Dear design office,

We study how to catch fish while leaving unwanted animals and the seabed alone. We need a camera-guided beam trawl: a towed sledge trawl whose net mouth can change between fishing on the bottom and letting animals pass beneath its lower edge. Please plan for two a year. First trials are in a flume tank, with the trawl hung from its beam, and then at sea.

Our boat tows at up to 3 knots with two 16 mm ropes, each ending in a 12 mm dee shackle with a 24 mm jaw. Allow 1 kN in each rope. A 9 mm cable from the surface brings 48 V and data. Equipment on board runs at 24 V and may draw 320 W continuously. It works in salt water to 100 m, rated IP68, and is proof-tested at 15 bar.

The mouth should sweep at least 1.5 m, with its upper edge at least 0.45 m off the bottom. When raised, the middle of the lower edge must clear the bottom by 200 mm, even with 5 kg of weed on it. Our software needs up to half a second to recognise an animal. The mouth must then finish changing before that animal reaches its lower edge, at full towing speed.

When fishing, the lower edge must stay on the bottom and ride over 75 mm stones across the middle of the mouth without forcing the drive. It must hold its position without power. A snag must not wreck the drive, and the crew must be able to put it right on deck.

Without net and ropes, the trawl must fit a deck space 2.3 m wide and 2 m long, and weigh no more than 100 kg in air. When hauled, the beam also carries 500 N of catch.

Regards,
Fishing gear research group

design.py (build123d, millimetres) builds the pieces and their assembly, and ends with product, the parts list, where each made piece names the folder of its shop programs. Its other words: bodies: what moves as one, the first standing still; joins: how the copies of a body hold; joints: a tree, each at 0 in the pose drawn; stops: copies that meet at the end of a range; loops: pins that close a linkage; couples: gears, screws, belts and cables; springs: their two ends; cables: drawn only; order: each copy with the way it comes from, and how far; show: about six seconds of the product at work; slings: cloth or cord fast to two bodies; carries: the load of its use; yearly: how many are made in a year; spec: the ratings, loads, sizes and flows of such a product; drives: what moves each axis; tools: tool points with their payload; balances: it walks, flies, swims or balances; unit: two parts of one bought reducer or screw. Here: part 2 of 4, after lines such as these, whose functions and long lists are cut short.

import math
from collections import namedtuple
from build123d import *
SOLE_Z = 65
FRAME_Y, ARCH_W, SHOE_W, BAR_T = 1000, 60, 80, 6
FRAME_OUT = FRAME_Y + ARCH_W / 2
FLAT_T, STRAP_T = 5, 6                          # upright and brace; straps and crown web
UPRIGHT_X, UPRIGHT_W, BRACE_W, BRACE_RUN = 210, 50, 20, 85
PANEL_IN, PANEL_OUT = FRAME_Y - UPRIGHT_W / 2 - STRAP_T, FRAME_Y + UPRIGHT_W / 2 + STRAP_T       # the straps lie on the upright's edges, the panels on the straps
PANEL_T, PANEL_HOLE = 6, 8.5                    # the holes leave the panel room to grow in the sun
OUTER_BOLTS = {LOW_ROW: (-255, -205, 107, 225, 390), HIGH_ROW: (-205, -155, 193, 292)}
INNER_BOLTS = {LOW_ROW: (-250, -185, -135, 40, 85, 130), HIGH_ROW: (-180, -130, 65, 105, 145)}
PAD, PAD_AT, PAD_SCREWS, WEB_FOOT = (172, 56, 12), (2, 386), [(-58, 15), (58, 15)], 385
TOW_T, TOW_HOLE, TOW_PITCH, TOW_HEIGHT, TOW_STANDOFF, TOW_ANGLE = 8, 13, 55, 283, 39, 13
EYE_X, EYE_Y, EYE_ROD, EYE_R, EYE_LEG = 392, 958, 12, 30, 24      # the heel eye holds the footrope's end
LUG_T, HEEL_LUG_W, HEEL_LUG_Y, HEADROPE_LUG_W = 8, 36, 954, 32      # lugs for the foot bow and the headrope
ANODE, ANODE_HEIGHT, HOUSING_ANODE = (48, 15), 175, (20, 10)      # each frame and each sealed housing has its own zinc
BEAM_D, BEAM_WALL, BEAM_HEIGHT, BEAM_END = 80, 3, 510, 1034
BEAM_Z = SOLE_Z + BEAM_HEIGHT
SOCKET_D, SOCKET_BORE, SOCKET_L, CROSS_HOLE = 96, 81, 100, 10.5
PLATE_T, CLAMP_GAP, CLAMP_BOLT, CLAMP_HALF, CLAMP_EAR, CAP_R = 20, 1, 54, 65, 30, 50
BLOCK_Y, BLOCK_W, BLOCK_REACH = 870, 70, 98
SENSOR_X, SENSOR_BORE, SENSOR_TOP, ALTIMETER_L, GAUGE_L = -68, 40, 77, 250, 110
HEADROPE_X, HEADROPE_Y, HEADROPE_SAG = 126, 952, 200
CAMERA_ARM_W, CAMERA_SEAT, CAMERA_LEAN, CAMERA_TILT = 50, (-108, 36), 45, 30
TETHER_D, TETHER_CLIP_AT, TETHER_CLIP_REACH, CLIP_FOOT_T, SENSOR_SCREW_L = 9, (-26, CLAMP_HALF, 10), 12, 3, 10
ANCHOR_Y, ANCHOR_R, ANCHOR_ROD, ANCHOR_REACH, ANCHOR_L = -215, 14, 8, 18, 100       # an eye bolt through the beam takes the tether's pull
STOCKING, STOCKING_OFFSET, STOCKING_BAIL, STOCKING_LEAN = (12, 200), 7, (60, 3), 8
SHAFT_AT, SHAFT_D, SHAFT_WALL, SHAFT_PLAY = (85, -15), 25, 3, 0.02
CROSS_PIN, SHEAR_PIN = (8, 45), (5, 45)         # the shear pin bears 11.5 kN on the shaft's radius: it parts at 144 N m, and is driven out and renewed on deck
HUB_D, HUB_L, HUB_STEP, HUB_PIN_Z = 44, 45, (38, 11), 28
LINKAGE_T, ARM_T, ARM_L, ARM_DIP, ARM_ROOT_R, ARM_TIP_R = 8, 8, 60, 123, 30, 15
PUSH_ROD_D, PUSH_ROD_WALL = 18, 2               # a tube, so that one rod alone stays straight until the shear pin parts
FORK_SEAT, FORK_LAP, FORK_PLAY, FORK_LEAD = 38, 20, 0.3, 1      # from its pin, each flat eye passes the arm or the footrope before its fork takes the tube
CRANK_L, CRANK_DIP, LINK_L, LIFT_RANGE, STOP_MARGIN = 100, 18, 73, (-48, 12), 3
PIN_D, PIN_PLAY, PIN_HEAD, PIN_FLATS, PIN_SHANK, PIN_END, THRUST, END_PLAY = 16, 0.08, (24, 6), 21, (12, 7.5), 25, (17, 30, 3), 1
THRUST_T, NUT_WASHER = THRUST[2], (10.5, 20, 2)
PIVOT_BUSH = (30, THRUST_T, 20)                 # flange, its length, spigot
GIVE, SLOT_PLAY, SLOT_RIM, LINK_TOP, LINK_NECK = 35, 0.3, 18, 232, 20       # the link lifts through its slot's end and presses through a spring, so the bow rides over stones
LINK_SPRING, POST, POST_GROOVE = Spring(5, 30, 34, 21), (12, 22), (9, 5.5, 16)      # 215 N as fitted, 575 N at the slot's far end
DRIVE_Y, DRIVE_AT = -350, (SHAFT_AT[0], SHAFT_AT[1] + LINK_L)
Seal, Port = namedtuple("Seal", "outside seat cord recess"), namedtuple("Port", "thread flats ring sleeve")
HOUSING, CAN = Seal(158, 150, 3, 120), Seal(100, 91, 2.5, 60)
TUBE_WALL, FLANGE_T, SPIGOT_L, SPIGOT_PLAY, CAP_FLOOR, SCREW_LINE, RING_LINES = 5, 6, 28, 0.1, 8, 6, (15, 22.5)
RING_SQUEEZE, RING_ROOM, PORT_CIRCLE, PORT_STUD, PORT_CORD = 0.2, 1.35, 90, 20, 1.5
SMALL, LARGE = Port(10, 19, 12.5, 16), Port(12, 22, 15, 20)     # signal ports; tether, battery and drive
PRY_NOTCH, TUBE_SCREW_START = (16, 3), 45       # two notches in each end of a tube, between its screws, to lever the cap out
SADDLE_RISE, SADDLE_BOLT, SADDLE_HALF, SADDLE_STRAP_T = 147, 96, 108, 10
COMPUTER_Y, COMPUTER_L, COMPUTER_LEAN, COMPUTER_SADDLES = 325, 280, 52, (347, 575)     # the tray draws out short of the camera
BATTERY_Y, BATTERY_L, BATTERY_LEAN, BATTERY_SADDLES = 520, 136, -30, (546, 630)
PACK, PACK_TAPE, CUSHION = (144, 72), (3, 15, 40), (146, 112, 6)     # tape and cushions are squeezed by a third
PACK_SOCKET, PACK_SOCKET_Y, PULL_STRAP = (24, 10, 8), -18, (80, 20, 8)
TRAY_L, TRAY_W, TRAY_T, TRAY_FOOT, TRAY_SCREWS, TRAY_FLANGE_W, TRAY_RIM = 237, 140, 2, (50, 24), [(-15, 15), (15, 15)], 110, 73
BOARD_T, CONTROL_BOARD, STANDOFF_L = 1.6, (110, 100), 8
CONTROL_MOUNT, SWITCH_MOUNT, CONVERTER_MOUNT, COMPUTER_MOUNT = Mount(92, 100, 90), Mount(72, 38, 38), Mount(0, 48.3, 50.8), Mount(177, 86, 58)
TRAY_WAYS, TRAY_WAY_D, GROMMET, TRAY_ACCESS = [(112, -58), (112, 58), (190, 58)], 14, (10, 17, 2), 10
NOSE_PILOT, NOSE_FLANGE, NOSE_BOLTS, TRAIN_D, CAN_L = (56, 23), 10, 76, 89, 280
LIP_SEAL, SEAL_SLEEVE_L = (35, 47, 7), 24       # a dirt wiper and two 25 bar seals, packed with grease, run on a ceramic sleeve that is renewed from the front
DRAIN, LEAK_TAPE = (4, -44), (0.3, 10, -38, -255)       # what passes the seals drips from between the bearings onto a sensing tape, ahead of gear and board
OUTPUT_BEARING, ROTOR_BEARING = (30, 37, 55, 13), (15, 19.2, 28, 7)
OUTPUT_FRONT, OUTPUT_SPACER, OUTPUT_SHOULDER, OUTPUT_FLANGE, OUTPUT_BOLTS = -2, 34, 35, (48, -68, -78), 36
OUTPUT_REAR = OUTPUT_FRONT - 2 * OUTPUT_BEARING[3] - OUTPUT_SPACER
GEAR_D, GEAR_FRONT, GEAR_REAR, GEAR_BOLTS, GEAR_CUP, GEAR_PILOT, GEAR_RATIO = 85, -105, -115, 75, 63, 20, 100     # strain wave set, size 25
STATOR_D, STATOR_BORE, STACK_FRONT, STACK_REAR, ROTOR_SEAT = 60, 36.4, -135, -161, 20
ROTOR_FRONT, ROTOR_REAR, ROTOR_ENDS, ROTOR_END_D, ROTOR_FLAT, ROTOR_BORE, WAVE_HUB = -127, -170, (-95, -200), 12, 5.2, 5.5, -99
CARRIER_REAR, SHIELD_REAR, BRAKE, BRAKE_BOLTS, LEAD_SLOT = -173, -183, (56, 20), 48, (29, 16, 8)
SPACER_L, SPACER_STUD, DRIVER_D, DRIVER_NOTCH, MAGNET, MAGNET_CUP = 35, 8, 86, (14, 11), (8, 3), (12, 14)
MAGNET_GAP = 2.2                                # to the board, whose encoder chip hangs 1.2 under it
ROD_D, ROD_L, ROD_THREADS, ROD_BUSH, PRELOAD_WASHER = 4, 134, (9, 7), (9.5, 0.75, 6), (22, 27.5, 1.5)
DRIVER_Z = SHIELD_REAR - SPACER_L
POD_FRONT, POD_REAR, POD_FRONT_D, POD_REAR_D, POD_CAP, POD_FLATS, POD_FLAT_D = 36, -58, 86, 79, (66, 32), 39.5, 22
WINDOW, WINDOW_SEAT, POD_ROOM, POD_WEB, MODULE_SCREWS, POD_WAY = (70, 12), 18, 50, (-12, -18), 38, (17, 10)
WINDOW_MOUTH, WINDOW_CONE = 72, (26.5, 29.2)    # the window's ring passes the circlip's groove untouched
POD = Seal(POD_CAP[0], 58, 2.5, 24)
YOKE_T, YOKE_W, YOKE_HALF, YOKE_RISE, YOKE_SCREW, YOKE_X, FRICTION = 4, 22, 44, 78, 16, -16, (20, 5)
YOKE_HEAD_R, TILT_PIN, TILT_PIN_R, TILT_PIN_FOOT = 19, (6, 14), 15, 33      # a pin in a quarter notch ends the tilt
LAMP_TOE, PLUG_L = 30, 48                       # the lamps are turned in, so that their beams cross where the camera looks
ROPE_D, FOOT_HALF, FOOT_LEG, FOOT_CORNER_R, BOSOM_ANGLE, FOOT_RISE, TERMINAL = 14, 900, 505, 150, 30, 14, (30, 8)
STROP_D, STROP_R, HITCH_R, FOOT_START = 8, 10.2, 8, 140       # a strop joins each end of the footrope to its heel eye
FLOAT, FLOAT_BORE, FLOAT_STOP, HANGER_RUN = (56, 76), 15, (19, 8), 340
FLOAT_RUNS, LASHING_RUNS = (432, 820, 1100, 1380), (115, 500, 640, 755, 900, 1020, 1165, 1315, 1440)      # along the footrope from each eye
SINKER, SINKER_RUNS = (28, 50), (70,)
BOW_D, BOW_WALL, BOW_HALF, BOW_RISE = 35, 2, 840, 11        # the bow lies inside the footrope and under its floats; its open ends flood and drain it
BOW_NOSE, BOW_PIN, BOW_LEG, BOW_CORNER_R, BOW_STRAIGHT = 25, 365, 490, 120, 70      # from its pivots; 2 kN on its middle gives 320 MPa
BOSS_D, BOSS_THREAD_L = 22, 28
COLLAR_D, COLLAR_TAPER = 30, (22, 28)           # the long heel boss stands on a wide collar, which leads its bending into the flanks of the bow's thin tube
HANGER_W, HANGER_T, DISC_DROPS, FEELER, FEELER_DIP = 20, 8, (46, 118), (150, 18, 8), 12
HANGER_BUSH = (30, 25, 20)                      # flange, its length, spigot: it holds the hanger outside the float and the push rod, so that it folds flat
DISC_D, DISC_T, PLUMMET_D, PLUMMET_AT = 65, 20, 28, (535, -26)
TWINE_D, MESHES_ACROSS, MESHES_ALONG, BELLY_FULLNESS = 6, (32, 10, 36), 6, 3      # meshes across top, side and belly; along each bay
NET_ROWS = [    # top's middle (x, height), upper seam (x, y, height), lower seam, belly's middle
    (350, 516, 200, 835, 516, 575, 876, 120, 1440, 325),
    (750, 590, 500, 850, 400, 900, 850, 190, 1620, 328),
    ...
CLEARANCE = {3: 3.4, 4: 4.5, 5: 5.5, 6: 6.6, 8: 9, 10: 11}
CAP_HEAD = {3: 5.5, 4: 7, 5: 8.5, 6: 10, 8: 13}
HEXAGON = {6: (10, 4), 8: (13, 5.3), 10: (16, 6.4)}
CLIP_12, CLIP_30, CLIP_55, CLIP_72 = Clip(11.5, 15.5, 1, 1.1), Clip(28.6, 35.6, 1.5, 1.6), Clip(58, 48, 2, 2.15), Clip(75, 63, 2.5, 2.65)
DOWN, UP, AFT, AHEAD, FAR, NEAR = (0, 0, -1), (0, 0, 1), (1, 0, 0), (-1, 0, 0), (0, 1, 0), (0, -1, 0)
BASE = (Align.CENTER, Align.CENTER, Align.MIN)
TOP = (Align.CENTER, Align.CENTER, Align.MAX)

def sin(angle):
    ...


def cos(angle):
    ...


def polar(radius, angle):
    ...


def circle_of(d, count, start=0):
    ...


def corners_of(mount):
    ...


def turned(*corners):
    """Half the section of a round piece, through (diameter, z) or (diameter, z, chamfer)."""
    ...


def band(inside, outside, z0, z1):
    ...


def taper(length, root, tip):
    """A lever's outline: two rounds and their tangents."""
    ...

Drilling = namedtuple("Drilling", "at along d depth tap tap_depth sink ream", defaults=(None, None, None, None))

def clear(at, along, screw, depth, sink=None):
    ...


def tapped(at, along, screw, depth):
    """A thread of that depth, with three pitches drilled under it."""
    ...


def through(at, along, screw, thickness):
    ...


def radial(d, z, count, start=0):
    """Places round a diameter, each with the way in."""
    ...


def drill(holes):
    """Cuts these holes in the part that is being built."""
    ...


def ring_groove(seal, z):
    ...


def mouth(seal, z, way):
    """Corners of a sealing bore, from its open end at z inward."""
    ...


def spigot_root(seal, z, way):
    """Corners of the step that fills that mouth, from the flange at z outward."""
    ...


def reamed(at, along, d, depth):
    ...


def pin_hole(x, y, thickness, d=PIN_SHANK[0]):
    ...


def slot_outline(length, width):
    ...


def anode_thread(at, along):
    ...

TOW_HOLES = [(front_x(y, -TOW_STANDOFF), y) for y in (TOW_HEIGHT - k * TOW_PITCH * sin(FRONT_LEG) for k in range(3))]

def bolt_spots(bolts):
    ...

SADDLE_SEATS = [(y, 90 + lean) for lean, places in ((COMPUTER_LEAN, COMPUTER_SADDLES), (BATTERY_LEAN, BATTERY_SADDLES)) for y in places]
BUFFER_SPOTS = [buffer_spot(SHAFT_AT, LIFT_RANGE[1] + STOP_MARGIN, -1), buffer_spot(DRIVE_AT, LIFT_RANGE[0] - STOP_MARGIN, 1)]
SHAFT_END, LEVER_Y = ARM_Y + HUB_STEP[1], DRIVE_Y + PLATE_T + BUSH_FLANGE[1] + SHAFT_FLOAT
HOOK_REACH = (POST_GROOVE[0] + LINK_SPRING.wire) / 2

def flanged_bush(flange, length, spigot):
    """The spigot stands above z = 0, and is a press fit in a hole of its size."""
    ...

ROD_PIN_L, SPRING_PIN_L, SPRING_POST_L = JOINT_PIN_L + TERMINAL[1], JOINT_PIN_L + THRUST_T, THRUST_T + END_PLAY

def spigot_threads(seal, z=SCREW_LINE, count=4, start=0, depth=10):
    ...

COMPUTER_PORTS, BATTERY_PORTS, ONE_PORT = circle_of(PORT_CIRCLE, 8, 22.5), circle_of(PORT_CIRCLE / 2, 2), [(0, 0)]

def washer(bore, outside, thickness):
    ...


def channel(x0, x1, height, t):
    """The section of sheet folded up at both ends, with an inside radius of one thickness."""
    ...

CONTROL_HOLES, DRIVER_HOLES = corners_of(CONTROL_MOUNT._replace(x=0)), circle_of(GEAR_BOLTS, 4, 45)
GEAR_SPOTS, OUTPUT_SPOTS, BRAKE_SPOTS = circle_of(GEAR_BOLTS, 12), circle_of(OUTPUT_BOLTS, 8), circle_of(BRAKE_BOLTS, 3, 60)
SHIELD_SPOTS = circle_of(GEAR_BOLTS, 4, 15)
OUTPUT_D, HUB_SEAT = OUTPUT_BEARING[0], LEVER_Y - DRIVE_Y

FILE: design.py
SHIELD_T = CARRIER_REAR - SHIELD_REAR
SHIELD_HOLES = [*[clear((x, y, SHIELD_REAR), UP, 4, SHIELD_T + 1) for x, y in SHIELD_SPOTS], *[through((x, y, SHIELD_REAR), UP, 4, SHIELD_T) for x, y in DRIVER_HOLES],
                *[tapped((x, y, SHIELD_REAR), UP, 3, 7) for x, y in BRAKE_SPOTS]]


def make_end_shield():
    seat, shoulder, spigot = ROTOR_BEARING[2], ROTOR_REAR - ROTOR_BEARING[3] - PRELOAD_WASHER[2], STATOR_D - 0.03
    with BuildPart() as shield:
        revolve(turned((seat, ROTOR_REAR, 0.5), (spigot, ROTOR_REAR, 0.5), (spigot, CARRIER_REAR), (TRAIN_D, CARRIER_REAR), (TRAIN_D, SHIELD_REAR, 0.5),
                       (seat - 3, SHIELD_REAR), (seat - 3, shoulder), (seat, shoulder)))
        with BuildSketch(Plane.XY.offset(SHIELD_REAR)):     # the way for the stator's leads
            with Locations((LEAD_SLOT[0], 0)):
                SlotOverall(*LEAD_SLOT[1:])
        extrude(amount=ROTOR_REAR - SHIELD_REAR, mode=Mode.SUBTRACT)
        drill(SHIELD_HOLES)
    return shield.part


ROTOR_FLATS = [(ROTOR_ENDS[0], GEAR_REAR), (SHIELD_REAR, ROTOR_ENDS[1])]


def make_rotor_shaft():
    (front, rear), end, journal, seat = ROTOR_ENDS, ROTOR_END_D - 0.02, ROTOR_BEARING[0] + 0.01, ROTOR_SEAT - 0.04
    with BuildPart() as shaft:
        revolve(turned((ROTOR_BORE, front), (end, front, 0.5), (end, GEAR_REAR), (journal, GEAR_REAR, 0.4), (journal, ROTOR_FRONT), (18, ROTOR_FRONT), (18, STACK_FRONT + 3),
                       (24, STACK_FRONT + 3), (24, STACK_FRONT), (seat, STACK_FRONT), (seat, STACK_REAR - 1), (18, STACK_REAR - 2), (18, ROTOR_REAR), (journal, ROTOR_REAR),
                       (journal, SHIELD_REAR + 3, 0.4), (end, SHIELD_REAR + 3), (end, rear, 0.5), (ROTOR_BORE, rear)))
        revolve(band(CLIP_12.groove, ROTOR_END_D + 1, WAVE_HUB, WAVE_HUB + CLIP_12.width), mode=Mode.SUBTRACT)
        for z0, z1 in ROTOR_FLATS:
            with Locations((ROTOR_FLAT, 0, z1)):
                Box(2, ROTOR_END_D, z0 - z1, align=(Align.MIN, Align.CENTER, Align.MIN), mode=Mode.SUBTRACT)
    return shaft.part


def make_encoder_rod():
    with BuildPart() as rod:
        Cylinder(ROD_D / 2, ROD_L, align=TOP)
    return rod.part


def make_magnet_cup():
    (d, length), pocket = MAGNET_CUP, MAGNET[0] + 0.1
    with BuildPart() as cup:
        revolve(turned((4, 0), (d, 0, 0.5), (d, length, 0.5), (pocket, length), (pocket, length - MAGNET[1]), (4, length - MAGNET[1])))
    return cup.part


# ---- Lamp and camera pods
GLASS = Seal(WINDOW[0], WINDOW[0], 2.5, 0)
POD_SCREW_Z, POD_RINGS = POD_REAR + SCREW_LINE, (13, 19.5)
POD_SCREW_D = POD_REAR_D + (POD_FRONT_D - POD_REAR_D) * SCREW_LINE / (POD_FRONT - POD_REAR)
POD_SCREW_HOLES = [clear(at, way, 4, 13, sink=9) for at, way in radial(POD_SCREW_D, POD_SCREW_Z, 3, 90)]
POD_PIVOT_HOLES = [tapped(at, way, 6, 8.5) for at, way in radial(2 * POD_FLATS, 0, 2)]
POD_ANODE_HOLE = anode_thread((0, POD_FLATS, 0), NEAR)
POD_WEB_HOLES = [*[through((x, y, POD_WEB[0]), DOWN, 3, POD_WEB[0] - POD_WEB[1]) for x, y in circle_of(MODULE_SCREWS, 2)], Drilling((0, POD_WAY[0], POD_WEB[0]), DOWN, POD_WAY[1], 8)]


def tilt_pin_hole(lean):
    """Reamed where the pin meets the notch's flank when the pod is level in a yoke that leans so far."""
    y, z = -TILT_PIN_R * sin(lean), -TILT_PIN_R * cos(lean)
    return reamed((POD_FRONT_D / 2, y, z), AHEAD, TILT_PIN[0], POD_FRONT_D / 2 - TILT_PIN_FOOT + 1)


def pod_body(lean):
    clip = WINDOW_SEAT + WINDOW[1]
    with BuildPart() as body:
        revolve(turned((0, POD_WEB[0]), (POD_ROOM, POD_WEB[0]), (POD_ROOM, 6), (POD_ROOM + 10, WINDOW_SEAT), (WINDOW[0], WINDOW_SEAT), (WINDOW[0], WINDOW_CONE[0]),
                       (WINDOW_MOUTH, WINDOW_CONE[1]), (WINDOW_MOUTH, POD_FRONT, 1), (POD_FRONT_D, POD_FRONT, 1), (POD_REAR_D, POD_REAR, 1), *mouth(POD, POD_REAR, 1), (POD.seat, POD_WEB[1]), (0, POD_WEB[1])))
        revolve(band(WINDOW[0] - 1, CLIP_72.groove, clip, clip + CLIP_72.width), mode=Mode.SUBTRACT)
        with Locations(*[Plane(hole.at, z_dir=hole.along) for hole in (*POD_PIVOT_HOLES, POD_ANODE_HOLE)]):
            Cylinder(POD_FLAT_D / 2, 5, align=TOP, mode=Mode.SUBTRACT)
        drill(POD_PIVOT_HOLES + POD_SCREW_HOLES + POD_WEB_HOLES + [POD_ANODE_HOLE, tilt_pin_hole(lean)])
    return body.part


def make_lamp_body():
    return pod_body(0)


def make_camera_body():
    return pod_body(CAMERA_LEAN)


POD_CAP_FLOOR = PORT_STUD - POD_CAP[1]
POD_CAP_HOLES = spigot_threads(POD, count=3, start=90, depth=11.5)


def make_pod_cap():
    (d, length), spigot, floor = POD_CAP, POD.seat - SPIGOT_PLAY, POD_CAP_FLOOR
    with BuildPart() as cap:
        revolve(turned((SMALL.thread, -length), (d, -length, 4), (d, 0), *spigot_root(POD, 0, 1), (spigot, 24, 1), (POD.recess, 24, 0.5), (POD.recess, floor), (SMALL.thread, floor)))
        for z in POD_RINGS:
            revolve(ring_groove(POD, z), mode=Mode.SUBTRACT)
        drill(POD_CAP_HOLES)
    return cap.part


def make_window():
    d, t = WINDOW[0] - 0.2, WINDOW[1]
    with BuildPart() as window:
        revolve(turned((0, 0), (d, 0, 0.8), (d, t, 0.5), (0, t)))
        revolve(ring_groove(GLASS, t / 2), mode=Mode.SUBTRACT)
    return window.part


YOKE_PIVOT = 6.3


def yoke_arm(length):
    """One arm about its pivot: a strip that runs down from a round head with a quarter notch."""
    pin = TILT_PIN[0] / 2
    with BuildSketch() as sketch:
        Circle(YOKE_HEAD_R)
        with Locations((pin, -pin)):
            Rectangle(2 * YOKE_HEAD_R, 2 * YOKE_HEAD_R, align=(Align.MAX, Align.MIN), mode=Mode.SUBTRACT)
        Circle(TILT_PIN_R - pin - 0.5)
        Rectangle(YOKE_W, length, align=(Align.CENTER, Align.MAX))
        Circle(YOKE_PIVOT / 2, mode=Mode.SUBTRACT)
    return sketch.sketch


def make_yoke():
    half = YOKE_HALF + YOKE_T
    with BuildPart() as yoke:
        extrude(channel(-half, half, YOKE_RISE + YOKE_HEAD_R + 1, YOKE_T), YOKE_HEAD_R + 1, both=True)
        extrude(Plane.YZ * Pos(0, YOKE_RISE) * yoke_arm(YOKE_RISE + 1), half + 1, both=True, mode=Mode.INTERSECT)
        with Locations((-YOKE_SCREW, 0), (YOKE_SCREW, 0)):
            Hole(CLEARANCE[6] / 2)
    return yoke.part


def make_friction_washer():
    return washer(6.2, *FRICTION)


# ---- Ground gear
SHAFT_X, SHAFT_Z = SHAFT_AT[0], BEAM_Z + SHAFT_AT[1]
HEEL = Pos(EYE_X, 0, SOLE_Z + BAR_T + EYE_LEG) * Rot(0, -FOOT_RISE, 0) * Pos(EYE_R, 0, 0)      # where the strops bear in the heel eyes
FOOTROPE = HEEL * Pos(FOOT_START, 0, 0)


def foot_line():
    """The footrope's middle line from the near eye: a leg, a corner, the bosom, a corner and a leg."""
    bosom_r = FOOT_CORNER_R + (FOOT_HALF - FOOT_CORNER_R) / sin(BOSOM_ANGLE)
    with BuildLine() as line:
        last = Line((0, -FOOT_HALF), (FOOT_LEG, -FOOT_HALF))
        for radius, angle in ((FOOT_CORNER_R, 90 - BOSOM_ANGLE), (bosom_r, 2 * BOSOM_ANGLE), (FOOT_CORNER_R, 90 - BOSOM_ANGLE)):
            last = JernArc(last @ 1, last % 1, radius, angle)
        Line(last @ 1, (0, FOOT_HALF))
    return line.wire()


FOOT_LINE = foot_line()


def from_both_eyes(runs):
    return [*runs, *[FOOT_LINE.length - run for run in runs[::-1]]]


def on_footrope(run):
    """A place on the footrope so far from its near eye, with z along the rope."""
    share = run / FOOT_LINE.length
    return FOOTROPE * Plane(FOOT_LINE @ share, x_dir=UP, z_dir=FOOT_LINE % share).location


HANGER_TOP = on_footrope(HANGER_RUN).position
HANGER_L = HANGER_TOP.Z - DISC_D / 2
HANGER_HOLES = [pin_hole(0, 0, HANGER_T, HANGER_BUSH[2]), pin_hole(0, -HANGER_L, HANGER_T)]
ARM_TIP = Vector(SHAFT_X + ARM_L * cos(ARM_DIP), HANGER_TOP.Y, SHAFT_Z - ARM_L * sin(ARM_DIP))
PUSH_ROD_RUN = HANGER_TOP - ARM_TIP
BOW = Pos(HANGER_TOP.X, 0, HANGER_TOP.Z) * Rot(0, -BOW_RISE, 0) * Pos(-BOW_PIN, 0, 0)       # between its pivots on the heels
ROPE_EYE_BORE = PIN_D + 0.5
STROP_RUN = Vector(FOOT_START - (TERMINAL[0] + ROPE_EYE_BORE) / 4, FOOT_HALF - EYE_Y)       # from the heel eye's rod to the rim of the footrope's eye


BOW_CORNER = 90 - BOSOM_ANGLE
BOW_BOSOM_R = (BOW_HALF - BOW_CORNER_R * (1 - cos(BOW_CORNER)) - BOW_STRAIGHT * sin(BOW_CORNER)) / sin(BOSOM_ANGLE)
BOW_BENDS = [(BOW_CORNER_R, BOW_CORNER, BOW_STRAIGHT), (BOW_BOSOM_R, 2 * BOSOM_ANGLE, BOW_STRAIGHT), (BOW_CORNER_R, BOW_CORNER, BOW_NOSE + BOW_LEG)]      # radius, angle, the straight after it


def bow_line():
    with BuildLine() as line:
        last = Line((-BOW_NOSE, -BOW_HALF), (BOW_LEG, -BOW_HALF))
        for radius, angle, straight in BOW_BENDS:
            arc = JernArc(last @ 1, last % 1, radius, angle)
            last = PolarLine(arc @ 1, straight, direction=arc % 1)
    return line.wire()


BOW_LINE = bow_line()


def make_foot_bow():
    with BuildPart() as bow:
        with BuildSketch(Plane((-BOW_NOSE, -BOW_HALF, 0), z_dir=AFT)):
            Circle(BOW_D / 2)
            Circle(BOW_D / 2 - BOW_WALL, mode=Mode.SUBTRACT)
        sweep(path=BOW_LINE)
    return bow.part


BOSS_FOOT, COLLAR_FOOT = [math.floor(math.sqrt(BOW_D ** 2 - d ** 2) / 2) for d in (BOSS_D, COLLAR_D)]
HEEL_BOSS_L, ROD_BOSS_L = HEEL_LUG_Y - END_PLAY / 2 - BOW_HALF, FOOT_HALF - TERMINAL[1] / 2 - BOW_HALF


def boss_holes(reach):
    return [reamed((0, 0, reach), DOWN, PIN_SHANK[0], PIN_SHANK[1] + 1), tapped((0, 0, reach), DOWN, 10, BOSS_THREAD_L)]


def boss(reach, *foot):
    """Its foot, given as (diameter, z), sits with a saddle on the bow, whose middle line is the x axis. It takes a pin in its end."""
    with BuildPart() as stub:
        revolve(turned((0, foot[0][1]), *foot, (BOSS_D, reach), (0, reach)))
        with Locations(Plane.YZ):
            Hole(BOW_D / 2)
        drill(boss_holes(reach))
    return stub.part


def make_heel_boss():
    return boss(HEEL_BOSS_L, (COLLAR_D, COLLAR_FOOT), (COLLAR_D, COLLAR_TAPER[0]), (BOSS_D, COLLAR_TAPER[1]))


def make_rod_boss():
    return boss(ROD_BOSS_L, (BOSS_D, BOSS_FOOT))


PUSH_ROD_L = PUSH_ROD_RUN.length - 2 * FORK_SEAT
PUSH_ROD_EYE_HOLES = [pin_hole(0, 0, LINKAGE_T, PIVOT_BUSH[2])]


def make_push_rod():
    """Its bore stays open on both sides of each eye, so that zinc and sea water run through."""
    with BuildPart() as rod:
        revolve(band(PUSH_ROD_D - 2 * PUSH_ROD_WALL, PUSH_ROD_D, 0, PUSH_ROD_L))
    return rod.part


def make_push_rod_eye():
    """The tube butts on the fork's floor, and is welded along both sides of each prong."""
    end, gap = FORK_SEAT + FORK_LAP, PUSH_ROD_D + FORK_PLAY
    with BuildPart() as eye:
        with BuildSketch() as sketch:
            Circle(ARM_TIP_R)
            Rectangle(end, 2 * ARM_TIP_R, align=(Align.MIN, Align.CENTER))
            with Locations((FORK_SEAT, 0)):
                Rectangle(FORK_LAP, gap, align=(Align.MIN, Align.CENTER), mode=Mode.SUBTRACT)
            chamfer(sketch.vertices().group_by(Axis.X)[-1], FORK_LEAD)
        extrude(amount=LINKAGE_T)
        drill(PUSH_ROD_EYE_HOLES)
    return eye.part


def make_hanger():
    with BuildPart() as hanger:
        with BuildSketch():
            Rectangle(HANGER_W, HANGER_L, align=(Align.CENTER, Align.MAX))
            with Locations((0, 0), (0, -HANGER_L)):
                Circle(ARM_TIP_R)
            with Locations(*[(0, -drop) for drop in DISC_DROPS]):
                Circle(CLEARANCE[8] / 2, mode=Mode.SUBTRACT)
        extrude(amount=HANGER_T)
        drill(HANGER_HOLES)
    return hanger.part


def make_hanger_bush():
    return flanged_bush(*HANGER_BUSH)


def disc(bore):
    with BuildPart() as wheel:
        revolve(turned((bore, 0), (DISC_D, 0, 3), (DISC_D, DISC_T, 3), (bore, DISC_T)))
    return wheel.part


def make_roller():
    return disc(PIN_D + 0.15)


def make_hanger_disc():
    return disc(CLEARANCE[8])


def make_feeler():
    length, width, t = FEELER
    with BuildPart() as feeler:
        extrude(taper(length, width - 2, width / 3), t, UP)
        Hole(CLEARANCE[8] / 2)
    return feeler.part


# ---- Bought: ropes and net
def twine(knots, d, sides=3):
    """A cord that runs straight from knot to knot, mitred at each."""
    ways = [(b - a).normalized() for a, b in zip(knots, knots[1:])]
    start = Plane(knots[0], z_dir=ways[0])
    rings = [[start.from_local_coords(spot) for spot in circle_of(d, sides)]]
    for knot, way, onward in zip(knots[1:], ways, ways[1:] + ways[-1:]):
        mitre = way + onward
        rings.append([p + way * ((knot - p).dot(mitre) / way.dot(mitre)) for p in rings[-1]])
    facets = [rings[0][::-1], rings[-1], *[[a[k - 1], a[k], b[k], b[k - 1]] for a, b in zip(rings, rings[1:]) for k in range(sides)]]
    return Solid(Shell([Face(Wire.make_polygon(facet)) for facet in facets]))


def net_row(bay):
    """The net's section so many bays behind its mouth, on a smooth curve through the rows."""
    k = min(int(bay), len(NET_ROWS) - 2)
    t, (b, c) = bay - k, NET_ROWS[k:k + 2]
    a = NET_ROWS[k - 1] if k else [2 * p - q for p, q in zip(b, c)]
    d = NET_ROWS[k + 2] if k + 2 < len(NET_ROWS) else [2 * q - p for p, q in zip(b, c)]
    return [q + t * (r - p + t * (2 * p - 5 * q + 4 * r - s + t * (3 * (q - r) + s - p))) / 2 for p, q, r, s in zip(a, b, c, d)]


def net_knot(bay, mesh):
    """A knot, counted from the near upper seam over the top, down the far side, under the belly and up the near side."""
    top_x, top_z, upper_x, upper_y, upper_z, lower_x, lower_y, lower_z, belly_x, belly_z = net_row(bay)
    top, side, belly = MESHES_ACROSS
    mesh %= top + belly + 2 * side
    upper, lower = Vector(upper_x, 0, SOLE_Z + upper_z), Vector(lower_x, 0, SOLE_Z + lower_z)
    if mesh <= top:
        angle = 120 * mesh / top - 60
        return upper + (Vector(top_x, 0, SOLE_Z + top_z) - upper) * (2 * cos(angle) - 1) + Vector(0, upper_y * sin(angle) / sin(60), 0)
    if top + side <= mesh <= top + side + belly:
        angle = 180 * (mesh - top - side) / belly
        full = (abs(sin(angle)) ** BELLY_FULLNESS + abs(cos(angle)) ** BELLY_FULLNESS) ** (-1 / BELLY_FULLNESS)
        return lower + (Vector(belly_x, 0, SOLE_Z + belly_z) - lower) * full * sin(angle) + Vector(0, lower_y * full * cos(angle), 0)
    hand, down = (1, (mesh - top) / side) if mesh < top + side else (-1, (top + belly + 2 * side - mesh) / side)
    return upper + (lower - upper) * down + Vector(0, hand * (upper_y + (lower_y - upper_y) * down), 0)


HEADROPE_Z = BEAM_Z + (LUG_T + TERMINAL[1]) / 2
HEADROPE_R = (HEADROPE_Y ** 2 + HEADROPE_SAG ** 2) / (2 * HEADROPE_SAG)
HEADROPE_ANGLE = math.degrees(math.asin(HEADROPE_Y / HEADROPE_R))
HEADROPE = Pos(HEADROPE_X + HEADROPE_SAG - HEADROPE_R, 0, HEADROPE_Z)


def make_net():
    """A four-seam net of diamond mesh with its seam ropes, and the seizings that hang it on the headrope, and on the footrope and its bow."""
    top, side, belly = MESHES_ACROSS
    around, stations = top + belly + 2 * side, range(0, (len(NET_ROWS) - 1) * MESHES_ALONG + 1, 2)
    cords = [twine([net_knot(k / MESHES_ALONG, mesh + hand * k) for k in stations], TWINE_D) for mesh in range(around) for hand in (-1, 1)]
    cords += [twine([net_knot(k / MESHES_ALONG, mesh) for k in stations], ROPE_D, 6) for mesh in (0, top, top + side, top + side + belly)]
    seams = (0, top, top + side, top + side + belly, around)
    cords += [twine([net_knot(0, mesh) for mesh in range(a, b + 1)], TWINE_D + 3, 6) for a, b in zip(seams, seams[1:])]
    hangings = [(place, min(range(seams[2], seams[3] + 1), key=lambda mesh: (net_knot(0, mesh) - place.position).length)) for place in map(on_footrope, from_both_eyes(LASHING_RUNS))]
    for mesh in range(1, top, 3):
        angle = math.degrees(math.asin(net_knot(0, mesh).Y / HEADROPE_R))
        hangings.append((HEADROPE * Plane((*polar(HEADROPE_R, angle), 0), x_dir=AFT, z_dir=(-sin(angle), cos(angle), 0)).location, mesh))
    for place, mesh in hangings:
        radius, knot = (ROPE_D + TWINE_D) / 2, net_knot(0, mesh)
        cords.append(Solid.make_torus(radius - 0.2, TWINE_D / 2, Plane(place)))
        cords.append(twine([place.position + (knot - place.position).normalized() * (radius + 1), knot], TWINE_D, 6))
    line, radius = BOW * BOW_LINE, (BOW_D + TWINE_D) / 2
    for place in map(on_footrope, from_both_eyes(LASHING_RUNS)):
        middle = line.closest_points(place.position)[0]
        way = (place.position - middle).normalized()
        cords.append(Solid.make_torus(radius - 0.2, TWINE_D / 2, Plane(middle, z_dir=line.tangent_at(middle))))
        cords.append(twine([middle + way * (radius + 1), place.position - way * ((ROPE_D + TWINE_D) / 2 + 1)], TWINE_D, 6))
    return Compound(cords)


def make_headrope():
    short = HEADROPE_ANGLE - math.degrees(TERMINAL[0] / HEADROPE_R)
    with BuildPart() as rope:
        with BuildSketch(Plane((*polar(HEADROPE_R, -short), 0), z_dir=(sin(short), cos(short), 0))):
            Circle(ROPE_D / 2)
        revolve(revolution_arc=2 * short)
        for hand in (-1, 1):                    # swaged eyes
            with Locations(Pos(*polar(HEADROPE_R, hand * HEADROPE_ANGLE)) * Rot(0, 0, hand * (HEADROPE_ANGLE - 90))):
                Cylinder(TERMINAL[0] / 2, TERMINAL[1])
                Box(TERMINAL[0] + 4, TERMINAL[1] + 2, TERMINAL[1], align=(Align.MIN, Align.CENTER, Align.CENTER))
                Hole(CLEARANCE[8] / 2)
    return rope.part


def make_footrope():
    """Two legs and the bosom. Each leg has a flat swaged eye at its end for the strop, and one further aft for the push rod's pin."""
    d, t = TERMINAL
    with BuildPart() as rope:
        with BuildSketch(Plane((0, -FOOT_HALF, 0), z_dir=AFT)):
            Circle(ROPE_D / 2)
        sweep(path=FOOT_LINE)
        for x in (0, HANGER_RUN):
            with Locations(*[Plane((x, y, 0), x_dir=AFT, z_dir=FAR) for y in (-FOOT_HALF, FOOT_HALF)]):
                with Locations((0, 0, -t), (0, 0, t)):
                    Box(2 * d - 8, d, t, mode=Mode.SUBTRACT)
                Cylinder(d / 2, t)
                Hole(ROPE_EYE_BORE / 2, t)
    return rope.part

def eyed_cord(length, d, eyes):
    """A cord along x with an eye round each (x, radius)."""
    with BuildPart() as cord:
        for x, radius in eyes:
            with Locations((x, 0)):
                Torus(radius, d / 2)
        with BuildSketch(Plane.YZ.offset(eyes[0][1])):
            Circle(0.45 * d)
        extrude(amount=length - sum(radius for x, radius in eyes))
    return cord.part


def make_heel_strop():
    """Spliced round the heel eye, and hitched tight round the rim of the footrope's eye."""
    return eyed_cord(STROP_RUN.length, STROP_D, [(0, STROP_R), (STROP_RUN.length, HITCH_R)])


def make_sinker():
    d, length = SINKER
    with BuildPart() as lead_barrel:
        revolve(turned((ROPE_D + 0.02, -length / 2), (d, -length / 2, 2), (d, length / 2, 2), (ROPE_D + 0.02, length / 2)))
    return lead_barrel.part


def make_float():
    d, length = FLOAT
    with BuildPart() as buoy:
        with BuildSketch(Plane.XZ):
            with BuildLine():
                Polyline((d / 4, length / 2), (FLOAT_BORE / 2, length / 2), (FLOAT_BORE / 2, -length / 2), (d / 4, -length / 2))
                ThreePointArc((d / 4, -length / 2), (d / 2, 0), (d / 4, length / 2))
            make_face()
        revolve()
    return buoy.part


def make_float_stop():
    d, length = FLOAT_STOP                      # swaged on the rope at each end of a float
    with BuildPart() as ferrule:
        revolve(band(ROPE_D + 0.02, d, -length / 2, length / 2))
    return ferrule.part


def make_plummet():
    with BuildPart() as ball:
        Sphere(PLUMMET_D / 2)
        Hole(2)
    return ball.part


SHACKLE_D, SHACKLE_JAW, SHACKLE_L, SHACKLE_TWIST = 12, 24, 48, 13       # a twisted dee: its bow's centre, and where the twist begins, from the pin
SHACKLE_HALF, SHACKLE_OUT, SHACKLE_CROWN = (SHACKLE_JAW + SHACKLE_D) / 2, SHACKLE_JAW / 2 + SHACKLE_D, SHACKLE_L + SHACKLE_JAW / 2
TOW_ROPE_D, THIMBLE_W, THIMBLE_R, THIMBLE_TAPER, THIMBLE_LIMB, ROPE_EYE_END = 16, 20, 14, 25, 28, 145


def make_shackle():
    half, slant = SHACKLE_HALF, SHACKLE_HALF * cos(45)
    with BuildPart() as bow:
        with BuildLine() as line:
            for s in (-1, 1):
                Line((0, 0, s * half), (SHACKLE_TWIST, 0, s * half))
                Spline((SHACKLE_TWIST, 0, s * half), ((SHACKLE_TWIST + SHACKLE_L) / 2, s * slant, s * slant), (SHACKLE_L, s * half, 0), tangents=(AFT, AFT))
            ThreePointArc((SHACKLE_L, half), (SHACKLE_L + half, 0), (SHACKLE_L, -half))
        with BuildSketch(Plane(line.wire() @ 0, z_dir=AFT)):
            Circle(SHACKLE_D / 2)
        sweep(path=line.wire())
        with Locations((0, 0, -half), (0, 0, half)):
            Cylinder(SHACKLE_D, SHACKLE_D)
        Cylinder(SHACKLE_D / 2, SHACKLE_OUT, align=TOP, mode=Mode.SUBTRACT)
        Cylinder(SHACKLE_D / 2 + 0.2, SHACKLE_OUT, align=BASE, mode=Mode.SUBTRACT)
    return bow.part


def make_shackle_pin():
    with BuildPart() as pin:
        revolve(turned((0, -2 * SHACKLE_OUT), (SHACKLE_D, -2 * SHACKLE_OUT, 1), (SHACKLE_D, 0), (19, 0), (19, 3), (0, 3)))
        Box(14, 6, 16, align=BASE)
    return pin.part


def make_rope_eye():
    """The towing rope's end, spliced round a thimble and whipped. The thimble's crown bears in the shackle's."""
    centre, radius = SHACKLE_CROWN + THIMBLE_R, THIMBLE_R + THIMBLE_W / 2
    x, z = polar(radius, 90 - THIMBLE_TAPER)
    with BuildPart() as eye:
        with BuildLine(Plane.XZ) as line:
            ThreePointArc((centre + x, z), (centre - radius, 0), (centre + x, -z))
            for way in (-1, 1):
                PolarLine((centre + x, way * z), THIMBLE_LIMB, -way * THIMBLE_TAPER)
        with BuildSketch(Plane((centre - radius, 0, 0), x_dir=AFT, z_dir=UP)):
            Circle(THIMBLE_W / 2)
            Rectangle(THIMBLE_W, THIMBLE_W, align=(Align.MAX, Align.CENTER), mode=Mode.SUBTRACT)
            Circle(TOW_ROPE_D / 2)
        sweep(path=line.wire())
        throat = centre + THIMBLE_LIMB + 2
        revolve(Rot(0, 90, 0) * turned((0, throat), (42, throat, 2), (26, ROPE_EYE_END, 2), (0, ROPE_EYE_END)), Axis.X)
    return eye.part


# ---- Bought: fasteners, seals and bearings
def screw(d, length, head, socket=0):
    """A shank under z = 0 with a turned head, given as (diameter, z) from the shank outward and up."""
    with BuildPart() as piece:
        revolve(turned((0, -length), (d, -length, 0.1 * d), *head, (0, head[-1][1])))
        if socket:
            with BuildSketch(Plane.XY.offset(head[-1][1])):
                RegularPolygon(socket / 2, 6, major_radius=False)
            extrude(amount=-0.4 * d, mode=Mode.SUBTRACT)
    return piece.part


def cap_screw(d, length):
    return screw(d, length, [(d, 0), (CAP_HEAD[d], 0), (CAP_HEAD[d], d, 0.08 * d)], 0.78 * d)


def countersunk_screw(d, length):
    return screw(d, length, [(d, -0.62 * d), (2.24 * d, 0)], 0.63 * d)


def pan_screw(d, length):
    return screw(d, length, [(d, 0), (2.4 * d - 1.6, 0), (2.4 * d - 1.6, 0.35 * d), (1.2 * d, 0.78 * d)], 0.45 * d)


def set_screw(d, length):
    return screw(d, length, [(d, 0)], d / 2)


def hexagon(flats, height):
    with BuildPart() as prism:
        with BuildSketch():
            RegularPolygon(flats / 2, 6, major_radius=False)
        extrude(amount=height)
        revolve(turned((0, 0), (1.2 * flats, 0), (1.2 * flats, height - 0.07 * flats), (0.96 * flats, height), (0, height)), mode=Mode.INTERSECT)
    return prism.part


def hex_bolt(d, length):
    with BuildPart() as bolt:
        revolve(turned((0, -length), (d, -length, 0.1 * d), (d, 0), (0, 0)))
        add(hexagon(*HEXAGON[d]))
    return bolt.part


def nut(d, height, collar=0):
    with BuildPart() as piece:
        add(hexagon(HEXAGON[d][0], height))
        if collar:
            revolve(turned((0, height), (0.94 * HEXAGON[d][0], height), (0.8 * HEXAGON[d][0], height + collar), (0, height + collar)))
        Hole(d / 2)
    return piece.part


def grooved_pin(d, length):
    with BuildPart() as pin:
        revolve(turned((0, 0), (d + 0.04, 0, 0.1 * d), (d + 0.04, length, 0.1 * d), (0, length)))
    return pin.part


def make_shear_pin():
    d, length = SHEAR_PIN
    with BuildPart() as pin:
        revolve(turned((0.6 * d, 0), (d + 0.04, 0, 0.1 * d), (d + 0.04, length, 0.1 * d), (0.6 * d, length)))
    return pin.part


def make_eye_bolt():
    with BuildPart() as bolt:
        revolve(turned((0, -ANCHOR_L), (8, -ANCHOR_L, 0.8), (8, 0), (20, 0), (20, 4), (12, 7), (0, 7)))
        with Locations(Plane.XZ * Pos(0, ANCHOR_REACH)):
            Torus(ANCHOR_R, ANCHOR_ROD / 2)
    return bolt.part


def make_tether_grip():
    """A braided stocking that tightens on the tether, with an eye at its side."""
    (d, length), (reach, cord) = STOCKING, STOCKING_BAIL
    with BuildPart() as grip:
        add(Plane((0, 0, 0), x_dir=UP, z_dir=AFT) * eyed_cord(reach, cord, [(0, (ANCHOR_ROD + cord) / 2)]))
        with Locations((-1, 0, reach - 2)):
            Box(6, 6, 14, align=BASE)
        with Locations((-STOCKING_OFFSET, 0, reach - 2)):
            Cylinder(d / 2, length, align=BASE)
            Cylinder(TETHER_D / 2, length, align=BASE, mode=Mode.SUBTRACT)
    return grip.part


def make_rod_bush():
    flange, t, length = ROD_BUSH
    with BuildPart() as bush:
        revolve(turned((ROD_D + 0.08, -t), (flange, -t), (flange, 0), (ROTOR_BORE + 0.04, 0), (ROTOR_BORE + 0.04, length - t, 0.3), (ROD_D + 0.08, length - t)))
    return bush.part


def make_grommet():
    bore, lip, t = GROMMET
    with BuildPart() as grommet:
        revolve(band(bore, lip, -t, TRAY_T + t))
        revolve(band(TRAY_WAY_D, lip + 1, 0, TRAY_T), mode=Mode.SUBTRACT)
    return grommet.part


def make_tether_clip():
    outside, width = TETHER_D + 3, 12
    with BuildPart() as clip:
        with BuildSketch(Plane.XZ):
            with Locations((TETHER_CLIP_REACH, 0)):
                Rectangle(TETHER_CLIP_REACH + 7, CLIP_FOOT_T, align=(Align.MAX, Align.MIN))
            with Locations((TETHER_CLIP_REACH, outside / 2 + 0.1)):
                Circle(outside / 2)
                Circle(TETHER_D / 2, mode=Mode.SUBTRACT)
        extrude(amount=width / 2, both=True)
        Hole(CLEARANCE[6] / 2)
    return clip.part


def o_ring(bore, cord):
    with BuildPart() as ring:
        Torus((bore + cord) / 2, cord / 2)
    return ring.part


def circlip(clip):
    with BuildPart() as ring:
        revolve(band(*sorted((clip.groove, clip.free)), 0, clip.t))
        Box(clip.groove / 10, clip.groove, 4 * clip.t, align=(Align.CENTER, Align.MIN, Align.CENTER), mode=Mode.SUBTRACT)
    return ring.part


def inner_ring(bearing):
    return washer(bearing[0], bearing[1], bearing[3])


def outer_ring(bearing):
    return washer(bearing[1] + 0.5, *bearing[2:])


def make_lip_seal():
    bore, outside, width = LIP_SEAL
    with BuildPart() as seal:
        revolve(turned((outside, 0), (outside, width), (outside - 3, width), (outside - 3, 1.5), (bore + 3, 1.5), (bore + 3, width - 1), (bore + 1, width - 1), (bore - 0.3, width - 2), (bore + 1.5, 0)))
    return seal.part


def make_wiper():
    bore, outside, width = LIP_SEAL
    with BuildPart() as ring:
        revolve(turned((outside, 0), (outside, width), (bore + 6, width), (bore + 6, width - 2), (bore + 1, width), (bore - 0.3, width - 0.5), (bore + 1.5, width - 3), (bore + 1.5, 0)))
    return ring.part


def make_seal_sleeve():
    bore = OUTPUT_D + 0.04
    with BuildPart() as sleeve:
        revolve(turned((bore, 0, 0.3), (LIP_SEAL[0], 0), (LIP_SEAL[0], SEAL_SLEEVE_L, 0.8), (bore, SEAL_SLEEVE_L)))
    return sleeve.part


def make_board_spacer():
    with BuildPart() as spacer:
        add(hexagon(7, SPACER_L))
        Cylinder(2, SPACER_STUD, align=TOP)
        with Locations((0, 0, SPACER_L)):
            Hole(2, 9)
    return spacer.part


def round_bar(d, z0, z1):
    with BuildPart() as bar:
        revolve(band(0, d, z0, z1))
    return bar.part


# ---- Bought: the drive's units
def d_bore():
    with BuildSketch() as sketch:
        Circle(ROTOR_END_D / 2)
        with Locations((ROTOR_FLAT + 0.02, 0)):
            Rectangle(ROTOR_END_D, ROTOR_END_D, align=(Align.MIN, Align.CENTER), mode=Mode.SUBTRACT)
    return sketch.sketch


def make_circular_spline():
    with BuildPart() as ring:
        revolve(band(GEAR_CUP + 0.2, GEAR_D, GEAR_REAR, GEAR_FRONT))
        with Locations(*GEAR_SPOTS):
            Hole(CLEARANCE[4] / 2, -2 * GEAR_REAR)
    return ring.part


def make_flexspline():
    flange, _, face = OUTPUT_FLANGE
    with BuildPart() as cup:
        revolve(turned((GEAR_PILOT, face), (flange, face), (flange, face - 4.2), (GEAR_CUP, face - 4.2), (GEAR_CUP, GEAR_REAR), (GEAR_CUP - 1.6, GEAR_REAR), (GEAR_CUP - 1.6, face - 5), (GEAR_PILOT, face - 5)))
        with Locations(*OUTPUT_SPOTS):
            Hole(CLEARANCE[6] / 2, -2 * GEAR_REAR)
    return cup.part


def make_wave_generator():
    with BuildPart() as plug:
        revolve(turned((0, WAVE_HUB), (26, WAVE_HUB), (26, GEAR_FRONT), (GEAR_CUP - 1.8, GEAR_FRONT), (GEAR_CUP - 1.8, GEAR_REAR), (0, GEAR_REAR)))
        extrude(d_bore(), GEAR_REAR - 1, mode=Mode.SUBTRACT)
    return plug.part


def make_stator():
    with BuildPart() as stator:
        revolve(band(STATOR_BORE, STATOR_D - 0.04, STACK_REAR, STACK_FRONT))
        revolve(band(STATOR_BORE + 3, STATOR_D - 5, STACK_REAR - 6, STACK_FRONT + 6))
    return stator.part


def make_brake():
    d, length = BRAKE
    with BuildPart() as body:
        revolve(turned((ROTOR_END_D + 2, 0), (d, 0), (d, -length), (ROTOR_END_D + 2, -length), (ROTOR_END_D + 2, -13), (21, -13), (21, -5.2), (41, -5.2), (41, -1.8), (ROTOR_END_D + 2, -1.8)))
        with Locations(*BRAKE_SPOTS):
            Hole(CLEARANCE[3] / 2, 2 * length)
    return body.part


def make_brake_disc():
    with BuildPart() as rotor:
        revolve(turned((0, -2), (40, -2), (40, -5), (20, -5), (20, -12.8), (0, -12.8)))
        extrude(d_bore(), -BRAKE[1], mode=Mode.SUBTRACT)
    return rotor.part


# ---- Bought: electrics
def port_fitting(port, top=0):
    """A stud under a hexagon whose face holds an O-ring."""
    with BuildPart() as fitting:
        add(hexagon(port.flats, 6))
        revolve(turned((0, -PORT_STUD), (port.thread, -PORT_STUD, 1), (port.thread, 0), (0, 0)))
        revolve(band(port.ring, port.ring + 2.8 * PORT_CORD, 0, 0.8 * PORT_CORD), mode=Mode.SUBTRACT)
        if top:
            revolve(turned((0, 6), (port.sleeve, 6), (port.sleeve, top, 1), (0, top)))
    return fitting.part


def cable_plug(port):
    d = port.sleeve
    with BuildPart() as plug:
        revolve(turned((d, 8), (d + 6, 8, 1), (d + 6, 30, 2), (d - 1, 30), (d - 5, PLUG_L), (0, PLUG_L), (0, 22), (d, 22)))
    return plug.part


STOP_TOP, STOP_STEM, STOP_NIPPLE, STOP_PLUG = 14, 6, (5, 5), (9, 14, 12)        # the plug's diameter, length and spout


def make_stop_switch():
    """Its stud ends in a round nipple."""
    with BuildPart() as switch:
        add(port_fitting(SMALL, STOP_TOP))
        revolve(band(0, STOP_NIPPLE[0], -PORT_STUD - STOP_NIPPLE[1], -PORT_STUD))
        with Locations((0, 0, STOP_TOP)):
            Cylinder(STOP_STEM / 2 + 0.03, STOP_TOP, align=TOP, mode=Mode.SUBTRACT)
    return switch.part


def make_stop_plug():
    (d, length, spout), (bore, depth) = STOP_PLUG, STOP_NIPPLE
    with BuildPart() as plug:
        revolve(turned((bore, 0), (d, 0, 0.5), (d, length, 1), (0, length), (0, depth + 1), (bore, depth + 1)))
        with Locations(Plane((0, 0, length - d / 2), z_dir=FAR)):
            Cylinder(d / 3, spout, align=BASE)
    return plug.part


def make_stop_knob():
    with BuildPart() as knob:
        revolve(turned((0, 0.1), (STOP_STEM, 0.1), (STOP_STEM, STOP_TOP + 0.1), (18, STOP_TOP + 0.1), (18, STOP_TOP + 6, 1), (0, STOP_TOP + 6)))
        extrude(Pos(0, 0, STOP_TOP + 2) * slot_outline(26, 8), 14)
    return knob.part


def make_battery_pack():
    """With its keyed socket, and a strap to draw it by."""
    (d, length), (span, width, rise) = PACK, PULL_STRAP
    with BuildPart() as pack:
        revolve(band(0, d, 0, length))
        with Locations((0, PACK_SOCKET_Y, length)):
            Box(*PACK_SOCKET, align=BASE)
        with Locations((0, width / 2, length)):
            Box(span, width, rise, align=BASE)
            Box(span - 3, width, rise - 1.5, align=BASE, mode=Mode.SUBTRACT)
    return pack.part


def make_pack_tape():
    t, width, length = PACK_TAPE
    with BuildPart() as pad:
        revolve(band(PACK[0], PACK[0] + 2 * t, 0, length), revolution_arc=math.degrees(2 * width / PACK[0]))
    return pad.part


MODULE_SOCKET = (7, 5, 8)


def pod_module(*front):
    """A round board on the pod's web; its keyed socket reaches back through the web."""
    with BuildPart() as module:
        revolve(turned((0, 0), (POD_ROOM - 4, 0), (POD_ROOM - 4, 2), *front))
        with Locations(*circle_of(MODULE_SCREWS, 2)):
            Hole(CLEARANCE[3] / 2)
        with Locations((0, POD_WAY[0])):
            Box(*MODULE_SOCKET, align=TOP)
    return module.part


def make_led_module():
    return pod_module((24, 2), (24, 6), (16, 11), (0, 12))


def make_camera_module():
    return pod_module((22, 2), (22, 12), (14, 12), (14, 20), (20, 20), (20, 27), (0, 28))


def sensor(length):
    d = SENSOR_BORE - 0.3
    with BuildPart() as tube:
        revolve(turned((0, 0), (d + 4, 0, 2), (d + 4, CLAMP_HALF - SENSOR_TOP), (d, CLAMP_HALF - SENSOR_TOP), (d, -length, 2), (0, -length)))
    return tube.part


def card(mount, size, parts):
    """A bought circuit board with four holes; parts are (x, y, length, width, height)."""
    with BuildPart() as board:
        Box(*size, BOARD_T, align=BASE)
        for x, y, *box in parts:
            with Locations((x, y, BOARD_T)):
                Box(*box, align=BASE)
        with Locations(*corners_of(mount._replace(x=0))):
            Hole(1.6)
    return board.part


def make_computer():
    return card(COMPUTER_MOUNT, (100, 80), [(4, 0, 58, 44, 24), (0, -32, 70, 14, 14), (-41, 0, 16, 16, 14)])


def make_network_switch():
    return card(SWITCH_MOUNT, (45, 45), [(0, 0, 14, 14, 2), (0, -18, 26, 6, 6), (0, 18, 26, 6, 6)])


CONVERTER, CONVERTER_SOCKET, CONVERTER_SOCKETS = (58, 61, 13), (12, 8, 6), {"in": (-10, 16), "out": (10, 16)}


def make_converter():
    with BuildPart() as brick:
        Box(*CONVERTER, align=BASE)
        with Locations(*corners_of(CONVERTER_MOUNT)):
            Hole(CLEARANCE[3] / 2)
        with Locations(*[(x, y, CONVERTER[2]) for x, y in CONVERTER_SOCKETS.values()]):
            Box(*CONVERTER_SOCKET, align=BASE)
    return brick.part


def make_leak_probe():
    with BuildPart() as probe:
        Box(20, 10, 4, align=BASE)
    return probe.part


LEAK_TAPE_ARC = math.degrees(2 * LEAK_TAPE[1] / CAN.seat)


def make_leak_tape():
    t, _, front, rear = LEAK_TAPE
    with BuildPart() as tape:
        revolve(band(CAN.seat - 2 * t, CAN.seat, rear, front), revolution_arc=LEAK_TAPE_ARC)
    return tape.part


# ---- Where everything stands
def on_y(x, y, z, way=-1, dip=0):
    """A place whose z runs along the beam, and whose x points aft and dips by that angle."""
    return Plane((x, y, z), x_dir=(cos(dip), 0, -sin(dip)), z_dir=(0, way, 0)).location


def facing(at, way):
    return Plane(at, z_dir=way).location


def in_frames(inner, outer, x=0, height=0):
    """A flat piece between two distances from the middle plane, in the near and the far frame."""
    return [on_y(x, -inner, SOLE_Z + height), on_y(x, outer, SOLE_Z + height)]


def on_beam(y, thickness, dip=0):
    return on_y(0, y + thickness / 2, BEAM_Z, dip=dip)


def over(bases, holes, lift=0):
    """Screws or washers on these holes of each base, lifted by what they clamp."""
    return [base * facing(Vector(hole.at) - Vector(hole.along) * lift, -Vector(hole.along)) for base in bases for hole in holes]


def on_each(bases, *offsets):
    return [base * offset for base in bases for offset in offsets]


def lifted(bases, *heights):
    return on_each(bases, *[Pos(0, 0, z) for z in heights])


def spots_at(spots, z, flipped=False):
    return [Pos(x, y, z) * Rot(180 * flipped, 0, 0) for x, y in spots]


def clocked(tube):
    """Turns a tube's screw holes onto its caps' threads."""
    return tube * Rot(0, 0, -TUBE_SCREW_START)


def outside(cap, *spots):
    return on_each([cap], *spots_at(spots, -FLANGE_T, True))


SIDES, FLIP, WASHER_T, WAVE_T = (-1, 1), Rot(180, 0, 0), 1.6, 0.5
UPRIGHTS = [Pos(UPRIGHT_X + FLAT_T / 2, s * FRAME_Y, SOLE_Z + BAR_T) for s in SIDES]
PADS = [Plane((PAD_AT[0], s * (FRAME_OUT - PAD[2]), SOLE_Z + PAD_AT[1]), x_dir=(-s, 0, 0), z_dir=(0, s, 0)).location for s in SIDES]
PANEL_SEATS = [on_y(x, s * y, SOLE_Z + row, s * way) for s in SIDES for y, way, bolts in ((PANEL_OUT + PANEL_T, 1, OUTER_BOLTS), (PANEL_IN - PANEL_T, -1, INNER_BOLTS)) for x, row in bolt_spots(bolts)]
ANODES = [facing((UPRIGHT_X, s * FRAME_Y, SOLE_Z + ANODE_HEIGHT), AHEAD) for s in SIDES]
CROSS_SEATS = [facing((way * SOCKET_D / 2, s * FRAME_Y, BEAM_Z), (way, 0, 0)) for way in (-1, 1) for s in SIDES]
SHACKLES = [on_y(TOW_HOLES[0][0], s * FRAME_Y, SOLE_Z + TOW_HOLES[0][1], s, 180 + TOW_ANGLE) * Pos(0.4, 0) for s in SIDES]

BLOCKS, BUSH_BLOCKS = [on_beam(s * BLOCK_Y, BLOCK_W) for s in SIDES], [on_y(0, s * BLOCK_Y + PLATE_T / 2, BEAM_Z) for s in SIDES]
BRACKET, CAMERA_ARM = on_beam(DRIVE_Y + PLATE_T / 2, PLATE_T), on_beam(0, CAMERA_ARM_W)
SADDLES = [on_beam(y, PLATE_T, -angle) for y, angle in SADDLE_SEATS]
SADDLE_STRAPS = on_each(SADDLES, Pos(SADDLE_RISE, 0))
BEAM_CAPS = [*on_each(SADDLES, Rot(0, 0, 180)), on_beam(0, PLATE_T), BRACKET * Rot(0, 0, 180)]
SENSORS = [Pos(SENSOR_X, s * BLOCK_Y, BEAM_Z + SENSOR_TOP) for s in SIDES]
ANCHOR = Plane((-BEAM_D / 2, ANCHOR_Y, BEAM_Z), x_dir=UP, z_dir=AHEAD).location
ANCHOR_NUT_SEAT = facing((BEAM_D / 2, ANCHOR_Y, BEAM_Z), AFT)
TETHER_GRIP = Pos(-BEAM_D / 2 - ANCHOR_REACH, ANCHOR_Y, BEAM_Z) * Rot(0, -STOCKING_LEAN, 0) * Pos(0, 0, ANCHOR_R)

DRIVE = on_y(DRIVE_AT[0], DRIVE_Y, BEAM_Z + DRIVE_AT[1], 1)
OUTPUT = DRIVE * Rot(0, 0, ARM_DIP)
CROSS_SHAFT = on_y(SHAFT_X, 0, SHAFT_Z, 1, ARM_DIP)
HUBS = [*[on_y(SHAFT_X, s * SHAFT_END, SHAFT_Z, -s, ARM_DIP) for s in SIDES], CROSS_SHAFT * Pos(0, 0, LEVER_Y), OUTPUT * Pos(0, 0, HUB_SEAT)]
ARMS = lifted(HUBS[:2], HUB_STEP[1] - ARM_T)
LEVERS = on_each(HUBS[2:], Pos(0, 0, HUB_STEP[1] - LINKAGE_T) * Rot(0, 0, CRANK_DIP - ARM_DIP))
PINS = [*on_each(ARMS, Pos(ARM_L, 0, ARM_T)), *on_each(LEVERS, Pos(CRANK_L, 0, LINKAGE_T))]
LINK = on_y(*PINS[2].position + Vector(0, THRUST_T, 0), 1, -90)
SPRING_POST = LINK * Pos(LINK_TOP, 0, LINKAGE_T)
SPRING = LINK * Plane((-HOOK_REACH, 0, SPRING_PIN_L - THRUST_T + PIN_HEAD[1] + POST_GROOVE[2]), x_dir=FAR, z_dir=AFT).location
BUFFERS = on_each([BRACKET], *spots_at(BUFFER_SPOTS, 0, True))
CAN_TUBE = DRIVE * Pos(0, 0, -NOSE_FLANGE - CAN_L)
OUTPUT_BEARINGS = lifted([DRIVE], OUTPUT_REAR, OUTPUT_FRONT - OUTPUT_BEARING[3])
ROTOR_BEARINGS = lifted([DRIVE], ROTOR_FRONT, ROTOR_REAR - ROTOR_BEARING[3])
DRIVER = DRIVE * Pos(0, 0, DRIVER_Z) * FLIP
MAGNET_HOLDER = DRIVER * Pos(0, 0, -MAGNET_GAP - MAGNET_CUP[1])

COMPUTER_TUBE, BATTERY_TUBE = [on_y(-SADDLE_RISE * sin(lean), y, BEAM_Z + SADDLE_RISE * cos(lean), 1) for lean, y in ((COMPUTER_LEAN, COMPUTER_Y), (BATTERY_LEAN, BATTERY_Y))]
CONVERTER_CAP, BATTERY_CAP = COMPUTER_TUBE * Pos(0, 0, COMPUTER_L) * FLIP, BATTERY_TUBE * Pos(0, 0, BATTERY_L) * FLIP
PACK_SEAT = BATTERY_TUBE * Pos(0, 0, (BATTERY_L - PACK[1]) / 2)
TRAY = COMPUTER_TUBE * Plane((0, -TRAY_T / 2, CAP_FLOOR), x_dir=UP, z_dir=FAR).location
CONTROL = TRAY * Pos(CONTROL_MOUNT.x, 0, STANDOFF_L)
SWITCH, COMPUTER = [TRAY * Pos(mount.x, 0, TRAY_T - STANDOFF_L) * FLIP for mount in (SWITCH_MOUNT, COMPUTER_MOUNT)]
STANDOFFS = on_each([TRAY], *spots_at(corners_of(CONTROL_MOUNT), 0), *spots_at(corners_of(SWITCH_MOUNT) + corners_of(COMPUTER_MOUNT), TRAY_T, True))
LEAK_PROBES = [TRAY * Plane((TRAY_L - TRAY_T, 0, TRAY_RIM - 10), x_dir=FAR, z_dir=AHEAD).location, BATTERY_CAP * Pos(0, -53, CAP_FLOOR)]       # each lies low

POD_TILTS, POD_TOES = (0, 0, CAMERA_TILT), (LAMP_TOE, -LAMP_TOE, 0)
YOKE_SEATS = ((YOKE_X, -BLOCK_Y, CLAMP_HALF, 0), (YOKE_X, BLOCK_Y, CLAMP_HALF, 0), (CAMERA_SEAT[0], 0, CAMERA_SEAT[1], CAMERA_LEAN))
YOKES = [Plane((x, y, BEAM_Z + z), x_dir=(sin(toe), cos(toe), 0), z_dir=(-sin(lean), 0, cos(lean))).location for (x, y, z, lean), toe in zip(YOKE_SEATS, POD_TOES)]
PODS = [Plane((yoke * Pos(0, 0, YOKE_RISE)).position, x_dir=(sin(toe), cos(toe), 0), z_dir=(-cos(tilt) * cos(toe), cos(tilt) * sin(toe), -sin(tilt))).location
        for yoke, tilt, toe in zip(YOKES, POD_TILTS, POD_TOES)]
POD_CAPS = lifted(PODS, POD_REAR)
POD_SOCKETS = on_each(POD_CAPS, *spots_at(ONE_PORT, -POD_CAP[1], True))
PORTS, BATTERY_SOCKETS = outside(COMPUTER_TUBE, *COMPUTER_PORTS), outside(BATTERY_CAP, *BATTERY_PORTS)
